**Hand-over after visit: panel air flow meter with hand valve**

The customer builds gas-dosing and aeration cabinets. Each air line needs its own float-type (variable-area) flow meter with a built-in hand valve, so that an operator can set the flow and read it at a glance. They and two similar customers would take 10,000 a year between them.

**Flow.** Air, 0.5 to 5 L/min, scaled for 20 °C and 1013 mbar, within ±5% of full scale. Marks every 0.2 L/min from 1 upwards, at least 1.5 mm apart. The air leaves to open vessels, practically at atmospheric pressure.

**Supply.** Usually 1 to 3 bar, at times 7 bar, with traces of compressor oil. At 3 bar, going from shut to full scale should take at least two turns. The setting must stay put on a panel that hums. Operators close valves hard; allow 0.5 N·m at the knob.

**Panel, already drilled.** 3 mm sheet, all holes on one vertical line and centred on the same height: two M4 x 8 screws from behind, 35 mm apart, and two 18 mm holes for the air connections, 70 mm apart. Supply is at the bottom. Tubing is 6 mm outside diameter and must connect and release without tools.

**Room.** Meters stand side by side at 30 mm centres, with space for fingers between the knobs. Height up to 110 mm, and up to 60 mm out from the panel. Mass under 150 g.

**Surroundings.** Indoors, 5 to 40 °C. The measuring passage gets dirty, so the customer must be able to open it with an ordinary screwdriver.

**Money.** It has to sell at about €35, so aim for €14 to make.

**Our means.** The usual for an instrument maker: presswork, turning, moulding, milling, welding, sheet bending, spring winding, grinding, 3D printing, plating, anodising and painting, with suppliers for castings, glass, electronics, seals, fasteners and pneumatic parts.

The designer's answer:

**What the cabinet asks of the meter**

Two loads govern. The first is pressure: if a delivery tube is blocked, the whole meter stands at supply pressure. I take 8 bar, a little over the customer's 7. The second is the hand on the knob, for which I take 0.6 N·m. The rest is a matter of reading: 20 steps of 0.2 L/min at 1.5 mm or more need at least 30 mm of scale, plus the stretch from 0.5 to 1.

**One clear block, or a tube in a frame**

A glass tube between metal ends is the classic layout. Two brass ends of 20 x 26 x 20 mm weigh 88 g each, which already breaks the 150 g limit. Aluminium ends would pass, but the tube, its two seals and the frame remain to be paid for. The €14 aim decides it: one acrylic block is measuring tube, frame and manifold together.

The block is 20 x 26 x 94 mm. At that thickness a moulding would have voids, so it is milled from cast bar, drilled, annealed and polished. Every hole is straight and opens to a face.

**The valve goes before the ball**

With the valve at the outlet, the ball would ride in air at supply pressure. At 7 bar that air is eight times as dense, and the true flow would be √8 = 2.8 times the reading. With the valve at the inlet the ball sees nearly atmospheric air. The 2 mm outlet hole passes 5 L/min at 27 m/s, which costs less than 1 kPa.

**Ball and cone**

The float is a bought black agate ball, 5.5 mm and 0.23 g. Its weight over its 23.8 mm² section needs 95 Pa, which drives air past it at √(2 x 95 / 1.2) = 12.6 m/s.

The bore widens from 5.6 mm at height 22 to 6.41 mm at height 80, about 1:72. At the top mark it measures 6.31 mm, so the gap is 7.5 mm². With a flow coefficient of 0.9 that passes 5.1 L/min. At the lowest mark viscosity cuts the coefficient to less than half, so the marks are not evenly spaced.

The scale is 45.8 mm long and its closest marks are 1.78 mm apart. A cone twice as steep would save 23 mm of height but bring them to 0.89 mm. The marks are engraved V-grooves.

The cone is roughed with drills, reamed along eight lines of its slope and lapped. The 3.3 mm feed hole is drilled from above through the bore, so the bottom of the block needs no plug or seal. Its rim is the ball's lower rest.

**A metal cartridge for a hard hand**

Closing with 0.6 N·m on a fine M5 x 0.5 thread gives about 0.6 N·m / 0.6 mm = 1000 N, where 0.6 mm allows for the lead and for friction in thread and seat. A seat cut in the acrylic would see 1000 N on at most the 4.1 mm² of the closing cone, or at least 240 MPa, more than acrylic bears. So seat and stem thread both sit in one brass housing, and the force runs in a loop inside it. The nose stops 0.2 mm short of the acrylic.

The stem is 303 stainless. A slender needle, 1 mm tapering to 0.8 mm at 4° included, meters in a 1 mm seat hole. A blunt 120° cone at its root does the shutting, because a 4° taper would wedge. The stem's weakest section is its 2.35 mm O-ring groove: 1000 N / 4.3 mm² = 230 MPa, where cold-drawn bar yields at about 400 MPa.

At 1 bar, 5 L/min needs about 0.26 mm² of opening, or 5.3 turns. At 3 bar it needs half that area, or 2.5 turns. The stroke is 3.5 mm, seven turns. It ends when the stem's shoulder meets a nut screwed on the housing, so pressure cannot push the stem out.

Housing and nut are turned from the same 7/16 inch hexagon bar and nickel plated, which also serves the cost.

Friction alone can't be trusted to hold the housing in the block. Acrylic relaxes, and a knob forced at its open stop could then wind the cartridge out under pressure, towards the operator. So a stamped stainless plate, 1 mm thick, fits over the hexagon and is held by an M3 screw in the block. It has 12 points inside and 11 notches outside. Moving it on by one point shifts the notches by 2.7°, so one can always be brought to the screw, wherever the housing comes to rest. The play left is about 5°, or 0.015 mm of thread. The knob puts 0.6 N·m / 9.4 mm = 64 N on the screw, about 20 MPa at the mouth of its hole. Next to the nut the hexagon's corners are turned off, so that the plate can be turned there.

**Keeping the setting**

The thread's lead angle is 1.9°, so it does not run back by itself. A stainless spring between nut and knob takes up its play, with 21 N shut and 13 N open. Friction then holds the knob with an estimated 20 to 30 N·mm, still light for two fingers.

**Knob**

At 10,000 a year an ABS moulding pays for its tool. It is moulded over a knurled brass insert, which a stainless set screw locks to a flat on the stem. With the valve shut, the skirt hides nut and spring but stops 6 mm from the block, clear of the lock plate and its screw. A blanked aluminium disc covers the insert.

The knob is 17 mm across. At 20.5 mm it would leave 9.5 mm to its neighbour, and most fingers are thicker than that. The nut's corners, 12.8 mm across, and a skirt wall of 1.2 mm allow little less than 17 mm. The price is grip: the same torque takes a fifth more force at the rim.

**Sealing against oily air**

Static O-rings have 1.5 mm cord in 1.2 mm gaps, a 20% squeeze. The housing's ring and the port washers are FKM, which stands compressor oil and has no plasticiser to craze acrylic. The plug and nose rings are silicone, in glands with room for some swelling. The stem's ring touches only metal and is nitrile.

The tube connections are bought M10 x 1 push-in fittings. Their 13 mm hexagons are 15 mm over the corners and pass the 18 mm panel holes. The flat washers under them have no recess, so they must be 80 Shore A to stay in place.

**Opening it for cleaning**

A slotted acrylic plug closes the top. A pin on it stops the ball below the outlet hole while air still passes.

**Order of assembly**

1. Put the O-ring on the stem, screw the stem into the housing, and add the nut at 2 N·m.
2. Fit the housing's two O-rings and screw the cartridge into the block, dry, at 1.2 N·m. That is twice what the knob can put on it. Slip the lock plate past the nut, turn it until it drops over the hexagon with a notch at the screw hole, and fit its screw, also dry, at 0.2 N·m.
3. Fit washers and fittings, drop in the ball, and screw in the plug with its ring.
4. Slide on the spring and the knob. With the valve shut, set the insert 1 mm from the nut, so that a worn seat can still close. Tighten the set screw to 0.6 N·m and glue in the disc.

**Check against the brief**

- Range 0.5 to 5 L/min: to be tested; 5.1 L/min calculated at the top mark.
- ±5% of full scale: to be tested. I estimate 4.5% at the worst mark with nominal sizes. An error of 0.01 mm in the bore moves the top reading by 0.07 L/min, or 1.3%. On top of the 4.5% that breaks the limit, so besides sorting balls to suit bores, the marks must be placed anew from measured flows.
- Marks 1.5 mm apart: met, 1.78 mm at the closest. The figures beside them aren't in the model yet, and until they are, the flow can't be read at a glance.
- Two turns at 3 bar: to be tested; 2.5 calculated. At 7 bar it is only about 1.2, which is coarse.
- 7 bar: to be tested. In a strip 7 mm high, level with the inlet, a front-to-back cut down the middle has 5 x 5.5 = 27.5 mm² of solid against 154.5 mm² under pressure: 0.8 x 154.5 / 27.5 = 4.5 MPa. That is an average. The peak at the 1.5 mm inlet hole and the strain of tightening come on top, and have yet to be worked out against what acrylic bears for years at 40 °C.
- 0.5 N·m at the knob: to be tested. Needle and seat are line to line and bed in at the first closing. Their tolerances still have to be set so that the needle doesn't wedge before the cone closes.
- Setting stays put on a humming panel: to be tested.
- Panel holes, M4 x 8 screws and 6 mm tube without tools: met. The screws reach 5 mm into 5.4 mm of thread.
- 30 mm centres: met for the pitch. The 17 mm knob leaves 30 - 17 = 13 mm, roughly the thickness of a fingertip. Whether that is room enough, and grip enough, is to be tested by hand.
- Height: met, 94 mm. Out from the panel: met, 52.5 mm with the valve fully open.
- Mass: met, 95 g.
- Oil traces: to be tested. The ball still needs clean, dry air to read true, which the customer's is not. Whether they will put an oil filter ahead of the meters is still to be asked.
- 5 to 40 °C: to be tested, also by forcing the knob at its open stop after a long spell at 40 °C. Acrylic relaxes with time and warmth, and then only the lock plate keeps the housing from turning in the block.
- Opening with a screwdriver: met, but the block must come off the panel to tip the ball out.
- €14: not costed. The single block, the shared bar and the bought fittings serve it; the lock adds two parts. Machining time for the block and suppliers' prices must be added up before the design is released.

One more weak spot is the nose ring. At the ends of the tolerances its squeeze runs from about 8 to 30%. At 8% air may slip past the shut valve, so the depth of the chamber and the distance from the housing's hexagon to the floor of the ring's recess need closer tolerances.

design.py (build123d, millimetres) builds the pieces and their assembly, and ends with product, the parts list, where each made piece names the folder of its shop programs. Its other words: bodies: what moves as one, the first standing still; joins: how the copies of a body hold; joints: a tree, each at 0 in the pose drawn; holds_by: the pair that keeps a setting, or hand, or load; stops: copies that meet at the end of a range; springs: their two ends; order: each copy with the way it comes from, and how far; show: about six seconds of the product at work; stands: false if it is held, hung or bolted down; mounted: what a wall, door or bench holds; yearly: how many are made in a year; spec: the ratings, loads, sizes and flows of such a product.

FILE: design.py
"""Acrylic panel flow meter for air, 0.5 to 5 L/min, with a needle valve at the inlet."""
from math import radians, sqrt, tan

from build123d import *


# Body: the front face is y = 0
WIDTH, DEPTH, HEIGHT, EDGE_BREAK, CORNER_R = 20, 26, 94, 0.2, 0.4
PORT_PITCH, MOUNT_PITCH = 70, 35
INLET_Z, OUTLET_Z = (HEIGHT - PORT_PITCH) / 2, (HEIGHT + PORT_PITCH) / 2
MOUNT_ZS = (HEIGHT - MOUNT_PITCH) / 2, (HEIGHT + MOUNT_PITCH) / 2
PORT_D, PORT_P, PORT_TAP, PORT_DEPTH = 10, 1, 7, 8.5  # M10 x 1; 8 bar pushes a fitting out with 63 N
MOUNT_D, MOUNT_P, MOUNT_TAP, MOUNT_DEPTH = 4, 0.7, 5.4, 6.5  # M4 panel screws
DRILL_POINT, CHAMFER = 140, 0.3
OUTLET_D, INLET_D, CHAMBER_DEPTH = 2, 1.5, 12.5

# Metering bore, a cone of about 1:70 that floats the agate ball at each tick's flow of air
BORE_Y, FEED_D, BALL_D = 10, 3.3, 5.5
BORE_LOW_Z, BORE_TOP_Z = 22, 80
BORE_LOW_D, BORE_TOP_D = 5.6, 6.41
BALL_Z = BORE_LOW_Z + sqrt(BALL_D**2 - FEED_D**2) / 2

# Ticks: V-grooves at 0.5, 1, 2, 3, 4 and 5 L/min, and every 0.2 L/min above 1
MAJOR_ZS, DIVISIONS = [27, 33.7, 44.7, 53.6, 62.7, 72.8], 5
MINOR_ZS = [a + (b - a) * k / DIVISIONS for a, b in zip(MAJOR_ZS[1:], MAJOR_ZS[2:]) for k in range(1, DIVISIONS)]
TICKS = [(MAJOR_ZS, 5, 0.6), (MINOR_ZS, 4, 0.4)]  # heights, length, width
TICK_ANGLE, TICK_ROOT = 60, 0.04

# Static seals: an O-ring on a neck, squeezed 20% in a plain counterbore
CORD, GLAND_GAP, GLAND_DEPTH = 1.5, 1.2, 2

# Top plug, M10 x 1.5
PLUG_D, PLUG_P, PLUG_LENGTH, PLUG_TAP = 10, 1.5, 10, 11.75
RECESS_D, HEAD_D, HEAD_H = 12, 11.8, 2.5
PLUG_NECK_D, PLUG_LEAD, PLUG_RING_D = 8.1, 0.6, 8
PLUG_GLAND_D = PLUG_NECK_D + 2 * GLAND_GAP
STOP_D, STOP_REACH = 4, 13.5  # pin that stops the ball
SLOT_W, SLOT_DEPTH = 1.6, 1.2  # screwdriver slot
FLOAT_TRAVEL = HEIGHT - STOP_REACH - BALL_D / 2 - BALL_Z

# Valve housing, M8 x 1 in the body: z runs outward from the front face
VALVE_D, VALVE_P, VALVE_L, VALVE_TAP = 8, 1, 8, 9
NECK_D, NECK_RING_D = 6.6, 6.5
VALVE_GLAND_D = NECK_D + 2 * GLAND_GAP
HEX_AF, HEX_L = 11.112, 6  # 7/16 inch bar, as thick as its spanner
SPIGOT_D, SPIGOT_P, SPIGOT_END, RELIEF_D, RELIEF_L = 8, 0.75, 11, 7, 1.3  # M8 x 0.75
SEAL_BORE, LEAD_IN, CORE_END, STEM_TAP_END = 4, 0.7, 0.2, 1

# Nose of the housing: an O-ring in its end seals round the inlet hole; air passes the seat and leaves by a cross hole in the waist
NOSE_GAP, NOSE_RING_D, NOSE_GLAND_D = 0.2, 2, 5.2  # the squeezed ring spreads outward, clear of the needle
SEAT_D, SEAT_L, PILOT_D, PILOT_L = 1, 1.5, 3.8, 0.6
WAIST_D, WAIST_L, CROSS_D, CROSS_Z = 5.6, 2, 1.2, -8.8
NOSE_END, NOSE_FLOOR = NOSE_GAP - CHAMBER_DEPTH, GLAND_GAP - CHAMBER_DEPTH
SEAT_Z = NOSE_FLOOR + SEAT_L

# Retaining nut: its floor stops the stem when open, its hexagon seats the spring; z runs outward from the housing's hexagon
NUT_L, NUT_DEPTH, NUT_HOLE, UNDERCUT_D, UNDERCUT_L = 8.5, 7, 4.1, 8.2, 1.5
NUT_HEX_L, NUT_D = 3, 9.6

# Lock plate over the housing's hexagon, held by a screw in the body. With 12 points inside and 11 notches outside,
# a notch comes within 1.4 degrees of the screw at any angle of the housing; z runs outward from the front face
PLATE_D, PLATE_T, PLATE_AF, NOTCHES, NOTCH_W = 19.6, 1, 11.3, 11, 3.3
TURN_D, TURN_L = 11, 1.3  # band without corners next to the nut, where the plate can be turned
KEEPER_D, KEEPER_P, KEEPER_L, KEEPER_TAP, KEEPER_DEPTH = 3, 0.5, 6, 5.4, 6.5  # M3 cheese head screw
KEEPER_HEAD_D, KEEPER_HEAD_H, KEEPER_SLOT_W, KEEPER_SLOT_DEPTH = 5.5, 2, 0.8, 0.9
KEEPER_R, KEEPER_ANGLE = 9.4, -60
KEEPER_X, KEEPER_Z = KEEPER_R / 2, INLET_Z - KEEPER_R * sqrt(3) / 2  # at that angle

# Needle stem: z runs outward from the seat, valve shut. The slender needle meters (5 L/min at 5.3 turns on 1 bar,
# 2.5 on 3 bar, 1.1 on 8 bar); the blunt cone at its root shuts on the seat and takes the hand's force without wedging.
STROKE = 3.5
THREAD_D, THREAD_P, THREAD_L = 5, 0.5, 7  # M5 x 0.5
TIP_D, NEEDLE_ANGLE, CONE_D, CONE_ANGLE = 0.8, 4, 2.5, 120
STEM_D, STEM_END, PISTON_Z = 3.95, 31.5, 2
GROOVE_Z, GROOVE_D, GROOVE_W, STEM_RING_D, STEM_CORD = 3.6, 2.35, 1.3, 2.2, 1  # 14% squeeze as stretched
FLAT_X, FLAT_L = 1.5, 5.5
TIP_Z, CONE_Z = ((d - SEAT_D) / 2 / tan(radians(angle / 2)) for d, angle in ((TIP_D, NEEDLE_ANGLE), (CONE_D, CONE_ANGLE)))
SHOULDER_Z = HEX_L + NUT_DEPTH - STROKE - SEAT_Z
THREAD_Z = SHOULDER_Z - THREAD_L
OPEN_ANGLE = 360 * STROKE / THREAD_P

# Knob and insert: z runs outward from the insert's mouth, which stays clear of the nut so that a worn seat still shuts
KNOB_GAP = 1
KNOB_Z, KNOB_REAR, KNOB_FRONT = HEX_L + NUT_L + KNOB_GAP, -9.5, 7.5
KNOB_D, RIB_H, RIBS, BAND_L, KNOB_R, DRAFT = 17, 0.3, 66, 1.8, 0.6, 1  # leaves 13 mm for fingers at 30 mm centres
DISC_D, DISC_T, DISC_SEAT_D, DISC_SEAT_DEPTH = 13.8, 0.46, 14, 1
SKIRT_BORE, ROOT_R, KEY_HOLE_D = 14, 0.5, 3.2
INSERT_D, INSERT_L, INSERT_BORE = 12.5, KNOB_FRONT - DISC_SEAT_DEPTH, 4  # knurled
LOCK_Z, LOCK_D, LOCK_W = 4.9, 11.5, 0.9  # groove that the plastic fills
SCREW_Z, SCREW_D, SCREW_P, SCREW_L, SCREW_TAP, CUP_D = 2.5, 3, 0.5, 5, 6, 2  # M3 cup-point set screw

# Friction spring between nut and insert: 21 N shut and 13 N open take up the thread's play and hold the knob with 20 to 30 N mm
SPRING_D, SPRING_WIRE, SPRING_COILS, SPRING_FREE = 12, 1, 3, 16
SPRING_Z = HEX_L + NUT_HEX_L
SPRING_L = KNOB_Z - SPRING_Z

# Push-in fittings for 6 mm tube: z runs outward from the shoulder
WASHER_D, WASHER_T, WASHER_GAP = 13.5, 1.5, 1.2  # squeezed 20%
STUD_L = 6.5
FITTING_AF, FITTING_HEX_L = 13, 4.5
COLLAR_D, FITTING_L, FITTING_BORE, TUBE_D, TUBE_STOP = 10.5, 7.3, 4, 6, -3.5
SLEEVE_D, SLEEVE_T = 12.5, 3
SLEEVE_STEM_D, SLEEVE_STEM_L, RELEASE, PLAY = 8, 4, 1, 0.1

BASE = (Align.CENTER, Align.CENTER, Align.MIN)
TOP = (Align.CENTER, Align.CENTER, Align.MAX)


def point_length(d):
    """Length of the cone that a drill of diameter d leaves."""
    return d / 2 / tan(radians(DRILL_POINT / 2))


def half_section(*outline):
    """Sketch of a turned outline, given as (diameter, z) corners."""
    with BuildSketch(Plane.XZ) as section:
        Polygon(*[(d / 2, z) for d, z in outline], align=None)
    return section.sketch


def make_body():
    with BuildPart() as body:
        Box(WIDTH, DEPTH, HEIGHT, align=(Align.CENTER, Align.MIN, Align.MIN))
        fillet(body.edges().filter_by(Axis.Y), CORNER_R)
        chamfer(body.faces().filter_by(Axis.Y).edges(), EDGE_BREAK)
        # Feed hole, metering bore and outlet chamber
        bore = half_section((0, INLET_Z), (FEED_D, INLET_Z), (FEED_D, BORE_LOW_Z), (BORE_LOW_D, BORE_LOW_Z), (BORE_TOP_D, BORE_TOP_Z),
                            (PLUG_D - PLUG_P, BORE_TOP_Z), (PLUG_D - PLUG_P, HEIGHT), (0, HEIGHT))
        revolve(Pos(Y=BORE_Y) * bore, Axis((0, BORE_Y, 0), (0, 0, 1)), mode=Mode.SUBTRACT)
        # Plug port
        with Locations((0, BORE_Y, HEIGHT)):
            CounterBoreHole(PLUG_D / 2, RECESS_D / 2, HEAD_H, PLUG_TAP)
            with Locations((0, 0, -HEAD_H)):
                CounterSinkHole(PLUG_GLAND_D / 2, PLUG_GLAND_D / 2 + CHAMFER, GLAND_DEPTH, 90)
        # Valve port, valve chamber and inlet hole
        with Locations(Plane.XZ * Pos(0, INLET_Z)):
            CounterSinkHole(VALVE_GLAND_D / 2, VALVE_GLAND_D / 2 + CHAMFER, GLAND_DEPTH, 90)
            Hole(VALVE_D / 2, VALVE_TAP)
            CounterBoreHole(INLET_D / 2, (VALVE_D - VALVE_P) / 2, CHAMBER_DEPTH, DEPTH)
        # Lock screw's hole
        core = KEEPER_D - KEEPER_P
        with Locations(Plane.XZ * Pos(KEEPER_X, KEEPER_Z)):
            CounterBoreHole(core / 2, KEEPER_D / 2, KEEPER_TAP, KEEPER_DEPTH)
            with Locations((0, 0, -KEEPER_DEPTH)):
                Cone(0, core / 2, point_length(core), align=TOP, mode=Mode.SUBTRACT)
        # Rear ports, outlet hole and mounting holes
        with Locations(Plane.ZX.offset(DEPTH)):
            with Locations((INLET_Z, 0), (OUTLET_Z, 0)):
                CounterBoreHole((PORT_D - PORT_P) / 2, PORT_D / 2, PORT_TAP, PORT_DEPTH)
            with Locations((OUTLET_Z, 0)):
                Hole(OUTLET_D / 2, DEPTH - BORE_Y)
            core = MOUNT_D - MOUNT_P
            with Locations(*[(z, 0) for z in MOUNT_ZS]):
                CounterBoreHole(core / 2, MOUNT_D / 2, MOUNT_TAP, MOUNT_DEPTH)
                with Locations((0, 0, -MOUNT_DEPTH)):
                    Cone(0, core / 2, point_length(core), align=TOP, mode=Mode.SUBTRACT)
        # Ticks
        for heights, length, width in TICKS:
            with BuildSketch(Plane.XZ):
                with Locations(*[(0, z) for z in heights]):
                    SlotOverall(length, width)
            extrude(amount=(TICK_ROOT - width) / 2 / tan(radians(TICK_ANGLE / 2)), taper=TICK_ANGLE / 2, mode=Mode.SUBTRACT)
    return body.part


def make_top_plug():
    neck_end = -HEAD_H - GLAND_DEPTH
    with BuildPart() as plug:
        revolve(half_section((0, 0), (HEAD_D - 2 * CHAMFER, 0), (HEAD_D, -CHAMFER), (HEAD_D, -HEAD_H), (PLUG_NECK_D, -HEAD_H), (PLUG_NECK_D, neck_end),
                             (PLUG_D, neck_end), (PLUG_D, PLUG_LEAD - PLUG_LENGTH), (PLUG_D - 2 * PLUG_LEAD, -PLUG_LENGTH), (STOP_D, -PLUG_LENGTH),
                             (STOP_D, -STOP_REACH), (0, -STOP_REACH)))
        Box(HEAD_D, SLOT_W, SLOT_DEPTH, align=TOP, mode=Mode.SUBTRACT)
    return plug.part


def make_valve_housing():
    relief_end, lead, spigot_lead = HEX_L + RELIEF_L, (VALVE_D - NECK_D) / 2, (SPIGOT_D - RELIEF_D) / 2
    waist_end, cone_end = -VALVE_L - WAIST_L, SEAT_Z + point_length(PILOT_D - SEAT_D)
    with BuildPart() as housing:
        with BuildSketch():
            RegularPolygon(HEX_AF / 2, 6, major_radius=False)
        extrude(amount=HEX_L)
        # Band where the lock plate can be turned
        revolve(half_section((TURN_D, HEX_L - TURN_L), (2 * HEX_AF, HEX_L - TURN_L), (2 * HEX_AF, HEX_L), (TURN_D, HEX_L)), mode=Mode.SUBTRACT)
        # Nose, waist, thread and the O-ring's neck
        revolve(half_section((0, NOSE_END), (NECK_D, NOSE_END), (NECK_D, waist_end), (WAIST_D, waist_end), (WAIST_D, -VALVE_L), (NECK_D, -VALVE_L),
                             (VALVE_D, lead - VALVE_L), (VALVE_D, -GLAND_DEPTH), (NECK_D, -GLAND_DEPTH), (NECK_D, 0), (0, 0)))
        # Spigot for the nut
        revolve(half_section((0, HEX_L), (RELIEF_D, HEX_L), (RELIEF_D, relief_end), (SPIGOT_D, relief_end), (SPIGOT_D, SPIGOT_END - spigot_lead),
                             (RELIEF_D, SPIGOT_END), (0, SPIGOT_END)))
        # Recess for the nose's O-ring, seat, seal bore with its lead-in, and the stem's thread
        core = THREAD_D - THREAD_P
        revolve(half_section((0, NOSE_END), (NOSE_GLAND_D, NOSE_END), (NOSE_GLAND_D, NOSE_FLOOR), (SEAT_D, NOSE_FLOOR), (SEAT_D, SEAT_Z), (PILOT_D, cone_end),
                             (PILOT_D, cone_end + PILOT_L), (SEAL_BORE, cone_end + PILOT_L), (SEAL_BORE, CORE_END - LEAD_IN), (core, CORE_END),
                             (core, STEM_TAP_END), (THREAD_D, STEM_TAP_END), (THREAD_D, SPIGOT_END), (0, SPIGOT_END)), mode=Mode.SUBTRACT)
        with Locations(Plane.YZ * Pos(0, CROSS_Z)):
            Hole(CROSS_D / 2)
    return housing.part


def make_retaining_nut():
    thread_end = NUT_DEPTH - UNDERCUT_L
    with BuildPart() as nut:
        with BuildSketch():
            RegularPolygon(HEX_AF / 2, 6, major_radius=False)
        extrude(amount=NUT_HEX_L)
        # 30 degree chamfer on the corners
        revolve(half_section((HEX_AF, NUT_HEX_L), (2 * HEX_AF, NUT_HEX_L), (2 * HEX_AF, NUT_HEX_L - HEX_AF / 2 * tan(radians(30)))), mode=Mode.SUBTRACT)
        # Barrel that guides the spring
        Cylinder(NUT_D / 2, NUT_L, align=BASE)
        chamfer(nut.edges().group_by(Axis.Z)[-1], CHAMFER)
        revolve(half_section((0, 0), (SPIGOT_D, 0), (SPIGOT_D, thread_end), (UNDERCUT_D, thread_end), (UNDERCUT_D, NUT_DEPTH), (NUT_HOLE, NUT_DEPTH),
                             (NUT_HOLE, NUT_L), (0, NUT_L)), mode=Mode.SUBTRACT)
    return nut.part


def make_lock_plate():
    with BuildPart() as plate:
        with BuildSketch():
            Circle(PLATE_D / 2)
            for turn in (0, 30):
                RegularPolygon(PLATE_AF / 2, 6, major_radius=False, rotation=turn, mode=Mode.SUBTRACT)
            # Notches, open to the rim
            with PolarLocations(KEEPER_R + NOTCH_W / 2, NOTCHES):
                SlotOverall(2 * NOTCH_W, NOTCH_W, mode=Mode.SUBTRACT)
        extrude(amount=PLATE_T)
    return plate.part


def make_lock_screw():
    with BuildPart() as screw:
        Cylinder(KEEPER_HEAD_D / 2, KEEPER_HEAD_H, align=BASE)
        Cylinder(KEEPER_D / 2, KEEPER_L, align=TOP)
        with Locations((0, 0, KEEPER_HEAD_H)):
            Box(KEEPER_HEAD_D, KEEPER_SLOT_W, KEEPER_SLOT_DEPTH, align=TOP, mode=Mode.SUBTRACT)
    return screw.part


def make_spring():
    with BuildPart() as spring:
        Cylinder(SPRING_D / 2, SPRING_L, align=BASE)
        Hole(SPRING_D / 2 - SPRING_WIRE)
    return spring.part


def make_needle_stem():
    neck, lead = (STEM_D - CONE_D) / 2, (THREAD_D - STEM_D) / 2
    with BuildPart() as stem:
        revolve(half_section((0, TIP_Z), (TIP_D, TIP_Z), (SEAT_D, 0), (CONE_D, CONE_Z), (CONE_D, PISTON_Z - neck), (STEM_D, PISTON_Z), (STEM_D, THREAD_Z),
                             (THREAD_D, THREAD_Z + lead), (THREAD_D, SHOULDER_Z), (STEM_D, SHOULDER_Z), (STEM_D, STEM_END - CHAMFER),
                             (STEM_D - 2 * CHAMFER, STEM_END), (0, STEM_END)))
        # O-ring groove
        with BuildSketch(Plane.XY.offset(GROOVE_Z)):
            Circle(THREAD_D / 2)
            Circle(GROOVE_D / 2, mode=Mode.SUBTRACT)
        extrude(amount=GROOVE_W / 2, both=True, mode=Mode.SUBTRACT)
        # Flat for the set screw
        with Locations((-FLAT_X, 0, STEM_END)):
            Box(STEM_D, STEM_D, FLAT_L, align=(Align.MAX, Align.CENTER, Align.MAX), mode=Mode.SUBTRACT)
    return stem.part


def make_insert_blank():
    with BuildPart() as blank:
        revolve(half_section((INSERT_BORE, 0), (INSERT_D, 0), (INSERT_D, LOCK_Z), (LOCK_D, LOCK_Z), (LOCK_D, LOCK_Z + LOCK_W), (INSERT_D, LOCK_Z + LOCK_W),
                             (INSERT_D, INSERT_L), (INSERT_BORE, INSERT_L)))
    return blank.part


def make_knob_insert():
    with BuildPart() as insert:
        add(make_insert_blank())
        with Locations(Plane.ZY.offset(INSERT_D / 2) * Pos(SCREW_Z, 0)):
            Hole(SCREW_D / 2, SCREW_TAP)
    return insert.part


def make_knob_blank():
    slope, rib_end = tan(radians(DRAFT)), KNOB_FRONT - BAND_L
    with BuildPart() as knob:
        # Ribbed grip
        for z in (KNOB_REAR, rib_end):
            shrink = 1 - 2 * slope * (z - KNOB_REAR) / KNOB_D
            with BuildSketch(Plane.XY.offset(z)):
                Polygon(*[Vector(shrink * (KNOB_D / 2 - RIB_H * (k % 2)), 0).rotate(Axis.Z, 180 * k / RIBS) for k in range(2 * RIBS)], align=None)
        loft(ruled=True)
        # Smooth front band and the disc's seat
        with BuildSketch(Plane.XY.offset(rib_end)):
            Circle(KNOB_D / 2 - RIB_H - slope * (rib_end - KNOB_REAR))
        extrude(amount=BAND_L, taper=DRAFT)
        fillet(knob.edges().group_by(Axis.Z)[-1], KNOB_R)
        with BuildSketch(Plane.XY.offset(KNOB_FRONT - DISC_SEAT_DEPTH)):
            Circle(DISC_SEAT_D / 2)
        extrude(amount=DISC_SEAT_DEPTH, taper=-DRAFT, mode=Mode.SUBTRACT)
        # Hollow skirt over the nut
        with BuildSketch(Plane.XY.offset(KNOB_REAR)):
            Circle(SKIRT_BORE / 2)
        extrude(amount=-KNOB_REAR, taper=DRAFT, mode=Mode.SUBTRACT)
        fillet(knob.edges().filter_by(GeomType.CIRCLE).filter_by_position(Axis.Z, -ROOT_R, ROOT_R), ROOT_R)
    return knob.part


def make_knob():
    with BuildPart() as knob:
        add(make_knob_blank())
        # Room of the insert, and the way in for the set screw
        add(make_insert_blank(), mode=Mode.SUBTRACT)
        Hole(LOCK_D / 2)
        with Locations(Plane.ZY.offset(KNOB_D / 2) * Pos(SCREW_Z, 0)):
            Hole(KEY_HOLE_D / 2, KNOB_D / 2)
    return knob.part


def make_knob_disc():
    with BuildPart() as disc:
        Cylinder(DISC_D / 2, DISC_T, align=BASE)
    return disc.part


def make_float():
    with BuildPart() as ball:
        Sphere(BALL_D / 2)
    return ball.part


def make_o_ring(bore, cord):
    with BuildPart() as ring:
        Torus((bore + cord) / 2, cord / 2)
    return ring.part


def make_set_screw():
    with BuildPart() as screw:
        Cylinder(SCREW_D / 2, SCREW_L, align=TOP)
        chamfer(screw.edges().sort_by(Axis.Z)[0], (SCREW_D - CUP_D) / 2)
        with BuildSketch():
            RegularPolygon(SCREW_D / 4, 6, major_radius=False)
        extrude(amount=-SCREW_D / 2, mode=Mode.SUBTRACT)
    return screw.part


def make_port_washer():
    with BuildPart() as washer:
        Cylinder(WASHER_D / 2, WASHER_T)
        Hole(PORT_D / 2)
    return washer.part


def make_fitting():
    with BuildPart() as fitting:
        with BuildSketch():
            RegularPolygon(FITTING_AF / 2, 6, major_radius=False, rotation=30)
        extrude(amount=FITTING_HEX_L)
        Cylinder(PORT_D / 2, STUD_L, align=TOP)
        Cylinder(COLLAR_D / 2, FITTING_L, align=BASE)
        with Locations((0, 0, FITTING_L)):
            CounterBoreHole(FITTING_BORE / 2, (TUBE_D + PLAY) / 2, FITTING_L - TUBE_STOP)
            Hole((SLEEVE_STEM_D + PLAY) / 2, SLEEVE_STEM_L + PLAY)
    return fitting.part


def make_release_sleeve():
    with BuildPart() as sleeve:
        Cylinder(SLEEVE_D / 2, SLEEVE_T, align=BASE)
        fillet(sleeve.edges().filter_by(GeomType.CIRCLE), SLEEVE_T / 4)
        Cylinder(SLEEVE_STEM_D / 2, SLEEVE_STEM_L, align=TOP)
        Hole((TUBE_D + PLAY) / 2)
    return sleeve.part

if __name__ == "__main__":
    top = Pos(0, BORE_Y, HEIGHT)
    valve = Pos(0, 0, INLET_Z) * Rot(90, 0, 0)
    housing, stem, knob = valve * Rot(Z=30), valve * Pos(Z=SEAT_Z), valve * Pos(Z=KNOB_Z)
    ports = [Pos(0, DEPTH + WASHER_GAP, z) * Rot(-90, 0, 0) for z in (INLET_Z, OUTLET_Z)]
    assembly = Compound(children=[
        Location() * make_body(),  # Body-1
        Pos(0, BORE_Y, BALL_Z) * make_float(),  # Float-1
        top * make_top_plug(),  # Top plug-1
        top * Pos(Z=-HEAD_H - GLAND_DEPTH / 2) * make_o_ring(PLUG_RING_D, CORD),  # Plug O-ring-1
        housing * make_valve_housing(),  # Valve housing-1
        housing * Pos(Z=-GLAND_DEPTH / 2) * make_o_ring(NECK_RING_D, CORD),  # Housing O-ring-1
        housing * Pos(Z=NOSE_FLOOR - GLAND_GAP / 2) * make_o_ring(NOSE_RING_D, CORD),  # Nose O-ring-1
        housing * Pos(Z=HEX_L) * make_retaining_nut(),  # Retaining nut-1
        valve * Rot(Z=KEEPER_ANGLE) * make_lock_plate(),  # Lock plate-1
        Pos(KEEPER_X, -PLATE_T, KEEPER_Z) * Rot(90, 0, 0) * make_lock_screw(),  # Lock screw-1
        valve * Pos(Z=SPRING_Z) * make_spring(),  # Spring-1
        stem * make_needle_stem(),  # Needle stem-1
        stem * Pos(Z=GROOVE_Z) * make_o_ring(STEM_RING_D, STEM_CORD),  # Stem O-ring-1
        knob * make_knob(),  # Knob-1
        knob * make_knob_insert(),  # Knob insert-1
        knob * Pos(-FLAT_X - SCREW_L, 0, SCREW_Z) * Rot(0, -90, 0) * make_set_screw(),  # Set screw-1
        knob * Pos(Z=KNOB_FRONT - DISC_SEAT_DEPTH) * make_knob_disc(),  # Knob disc-1
        *[port * Pos(Z=-WASHER_GAP / 2) * make_port_washer() for port in ports],  # Port washer
        *[port * make_fitting() for port in ports],  # Fitting
        *[port * Pos(Z=FITTING_L + RELEASE) * make_release_sleeve() for port in ports],  # Release sleeve
    ])


def thread(male, d, pitch, start, end):
    return {"male": male, "d": d, "pitch": pitch, "from": start, "to": end}


FITTING = "straight push-in fitting, M10x1 to 6 mm tube, 10 bar"
FRONT, REAR, UP, DOWN = [0, -1, 0], [0, 1, 0], [0, 0, 1], [0, 0, -1]
product = {
    "name": "Acrylic air flow meter with needle valve, 0.5 to 5 L/min",
    "yearly": 10000,
    "pieces": {
        "Body": {"folder": "body", "material": "acrylic", "finish": "clear", "threads": [
            thread(False, PLUG_D, PLUG_P, [0, BORE_Y, HEIGHT - HEAD_H - GLAND_DEPTH], [0, BORE_Y, HEIGHT - PLUG_TAP]),
            thread(False, VALVE_D, VALVE_P, [0, GLAND_DEPTH, INLET_Z], [0, VALVE_TAP, INLET_Z]),
            thread(False, KEEPER_D, KEEPER_P, [KEEPER_X, 0, KEEPER_Z], [KEEPER_X, KEEPER_TAP, KEEPER_Z]),
            *[thread(False, PORT_D, PORT_P, [0, DEPTH, z], [0, DEPTH - PORT_TAP, z]) for z in (INLET_Z, OUTLET_Z)],
            *[thread(False, MOUNT_D, MOUNT_P, [0, DEPTH, z], [0, DEPTH - MOUNT_TAP, z]) for z in MOUNT_ZS]]},
        "Top plug": {"folder": "top_plug", "material": "acrylic", "finish": "#e8e8e4 plastic", "threads": [
            thread(True, PLUG_D, PLUG_P, [0, 0, -HEAD_H - GLAND_DEPTH], [0, 0, -PLUG_LENGTH])]},

        "Valve housing": {"folder": "valve_housing", "material": "brass C360", "finish": "nickel", "threads": [
            thread(True, VALVE_D, VALVE_P, [0, 0, -GLAND_DEPTH], [0, 0, -VALVE_L]),
            thread(True, SPIGOT_D, SPIGOT_P, [0, 0, HEX_L + RELIEF_L], [0, 0, SPIGOT_END]),
            thread(False, THREAD_D, THREAD_P, [0, 0, SPIGOT_END], [0, 0, STEM_TAP_END])]},
        "Retaining nut": {"folder": "retaining_nut", "material": "brass C360", "finish": "nickel", "threads": [
            thread(False, SPIGOT_D, SPIGOT_P, [0, 0, 0], [0, 0, NUT_DEPTH - UNDERCUT_L])]},
        "Lock plate": {"folder": "lock_plate", "material": "stainless steel 304", "finish": "stainless steel"},
        "Needle stem": {"folder": "needle_stem", "material": "stainless steel 303", "finish": "stainless steel", "threads": [
            thread(True, THREAD_D, THREAD_P, [0, 0, THREAD_Z], [0, 0, SHOULDER_Z])]},
        "Spring": {"folder": "spring", "material": "stainless steel 304", "finish": "stainless steel"},
        "Knob": {"folder": "knob", "material": "ABS", "finish": "black plastic"},
        "Knob insert": {"folder": "knob_insert", "material": "brass C360", "finish": "brass"},
        "Knob disc": {"folder": "knob_disc", "material": "aluminium 1050-H14", "finish": "aluminium"},
        "Float": {"bought": f"black agate ball {BALL_D}", "material": "glass", "finish": "black plastic", "grams": 0.23},
        "Plug O-ring": {"bought": f"ORING {PLUG_RING_D}x{CORD}", "material": "silicone", "finish": "clear"},
        "Housing O-ring": {"bought": f"ORING {NECK_RING_D}x{CORD}", "material": "rubber FKM"},  # bears compressor oil, and has no plasticiser to craze the acrylic
        "Nose O-ring": {"bought": f"ORING {NOSE_RING_D}x{CORD}", "material": "silicone", "finish": "clear"},
        "Stem O-ring": {"bought": f"ORING {STEM_RING_D}x{STEM_CORD}", "material": "rubber NBR"},
        "Set screw": {"bought": f"cup point socket set screw ISO 4029 M{SCREW_D}x{SCREW_L} A2", "material": "stainless steel 304", "finish": "stainless steel", "threads": [
            thread(True, SCREW_D, SCREW_P, [0, 0, 0], [0, 0, -SCREW_L])]},
        "Lock screw": {"bought": f"slotted cheese head screw ISO 1207 M{KEEPER_D}x{KEEPER_L} A2", "material": "stainless steel 304", "finish": "stainless steel", "threads": [
            thread(True, KEEPER_D, KEEPER_P, [0, 0, 0], [0, 0, -KEEPER_L])]},
        "Port washer": {"bought": f"FKM sealing washer {PORT_D} x {WASHER_D} x {WASHER_T}, 80 Shore A", "material": "rubber FKM", "finish": "black rubber"},  # stiff enough to stay under the hexagon at 8 bar when oily
        "Fitting": {"bought": FITTING, "material": "brass", "finish": "nickel", "grams": 8, "threads": [
            thread(True, PORT_D, PORT_P, [0, 0, 0], [0, 0, -STUD_L])]},
        "Release sleeve": {"bought": FITTING, "material": "acetal (POM)", "finish": "#1535a0 plastic", "grams": 0.4},
    },
    "bodies": {
        "block": ["Body-1"],
        "stem": ["Needle stem-1", "Stem O-ring-1", "Knob-1", "Knob insert-1", "Set screw-1", "Knob disc-1"],
        "ball": ["Float-1"],
        "inlet sleeve": ["Release sleeve-1"],
        "outlet sleeve": ["Release sleeve-2"],
    },
    "joins": [
        ["Knob-1", "Knob insert-1", "overmould"],
        ["Knob disc-1", "Knob-1", "glue"],
    ],
    "joints": [
        {"name": "valve", "type": "screw", "on": "block", "moves": "stem", "at": [0, 0, INLET_Z], "axis": FRONT, "pitch": THREAD_P,
         "range": [0, OPEN_ANGLE], "holds_by": ["Spring-1", "Knob insert-1"]},
        {"name": "float", "type": "slide", "on": "block", "moves": "ball", "at": [0, BORE_Y, BALL_Z], "axis": UP,
         "range": [0, FLOAT_TRAVEL], "holds_by": "load"},
        *[{"name": f"{port} release", "type": "slide", "on": "block", "moves": f"{port} sleeve", "at": [0, DEPTH + WASHER_GAP + FITTING_L, z],
           "axis": FRONT, "range": [0, RELEASE]} for port, z in (("inlet", INLET_Z), ("outlet", OUTLET_Z))],
    ],
    "stops": [
        {"joint": "valve", "at": 0, "between": ["Needle stem-1", "Valve housing-1"]},
        {"joint": "valve", "at": OPEN_ANGLE, "between": ["Needle stem-1", "Retaining nut-1"]},
        {"joint": "float", "at": 0, "between": ["Float-1", "Body-1"]},
        {"joint": "float", "at": FLOAT_TRAVEL, "between": ["Float-1", "Top plug-1"]},
    ],
    "springs": [{"copy": "Spring-1", "from": ["block", [0, -SPRING_Z, INLET_Z]], "to": ["stem", [0, -KNOB_Z, INLET_Z]]}],
    "order": [
        {"put": ["Body-1"]},
        {"group": "needle", "steps": [{"put": ["Needle stem-1"]}, {"put": ["Stem O-ring-1"], "from": REAR, "travel": 15}]},
        {"group": "valve", "steps": [
            {"put": ["Valve housing-1"]},
            {"put": ["@needle"], "from": FRONT, "travel": 30},
            {"put": ["Retaining nut-1"], "from": FRONT, "travel": 20},  # tightened to 2 N m
            {"put": ["Housing O-ring-1", "Nose O-ring-1"], "from": REAR, "travel": 20}]},
        {"put": ["@valve"], "from": FRONT, "travel": 20},  # screwed in dry to 1.2 N m, twice what the knob puts on it
        {"put": ["Lock plate-1"], "from": FRONT, "travel": 20},  # turned next to the nut until a notch meets the screw hole
        {"put": ["Lock screw-1"], "from": FRONT, "travel": 20},  # tightened dry to 0.2 N m
        {"put": ["Port washer-1", "Port washer-2"], "from": REAR, "travel": 10},
        {"put": ["Fitting-1", "Release sleeve-1"], "from": REAR, "travel": 15},
        {"put": ["Fitting-2", "Release sleeve-2"], "from": REAR, "travel": 15},
        {"put": ["Float-1"], "from": UP, "travel": 80},
        {"group": "plug", "steps": [{"put": ["Top plug-1"]}, {"put": ["Plug O-ring-1"], "from": DOWN, "travel": 15}]},
        {"put": ["@plug"], "from": UP, "travel": 20},
        {"put": ["Spring-1"], "from": FRONT, "travel": 20},
        {"group": "knob", "steps": [{"put": ["Knob insert-1"]}, {"put": ["Knob-1"], "from": FRONT, "travel": 20}]},
        {"put": ["@knob"], "from": FRONT, "travel": 20},
        {"put": ["Set screw-1"], "from": [-1, 0, 0], "travel": 15},  # tightened to 0.6 N m
        {"put": ["Knob disc-1"], "from": FRONT, "travel": 10},
    ],
    "show": [
        {"move": {"valve": 5.3 * 360, "float": MAJOR_ZS[-1] - BALL_Z}, "seconds": 2.5},
        {"move": {"valve": 2 * 360, "float": MAJOR_ZS[2] - BALL_Z}, "seconds": 2},
        {"move": {"valve": 0, "float": 0}, "seconds": 1.5},
    ],
    "stands": False,
    "mounted": ["Body-1"],  # on a panel, by the installer's two M4 screws
    "spec": {
        "size": [WIDTH, KNOB_Z + KNOB_FRONT + DEPTH + WASHER_GAP + FITTING_L + RELEASE + SLEEVE_T, HEIGHT],
        "grams": 95,
        "mates": [["Body-1", "M4"]],
        "loads": [{"in": "Body-1", "bar": 8}, {"joint": "valve", "newton_metres": 0.6}],
        "flows": [{"of": "air", "bar": 8, "in": [0, DEPTH, INLET_Z], "out": [0, DEPTH, OUTLET_Z], "bore": 1,
                   "open": {"valve": OPEN_ANGLE, "float": MAJOR_ZS[-1] - BALL_Z}, "shut": {"valve": 0, "float": MAJOR_ZS[-1] - BALL_Z}}],  # the needle alone shuts it
    },
}
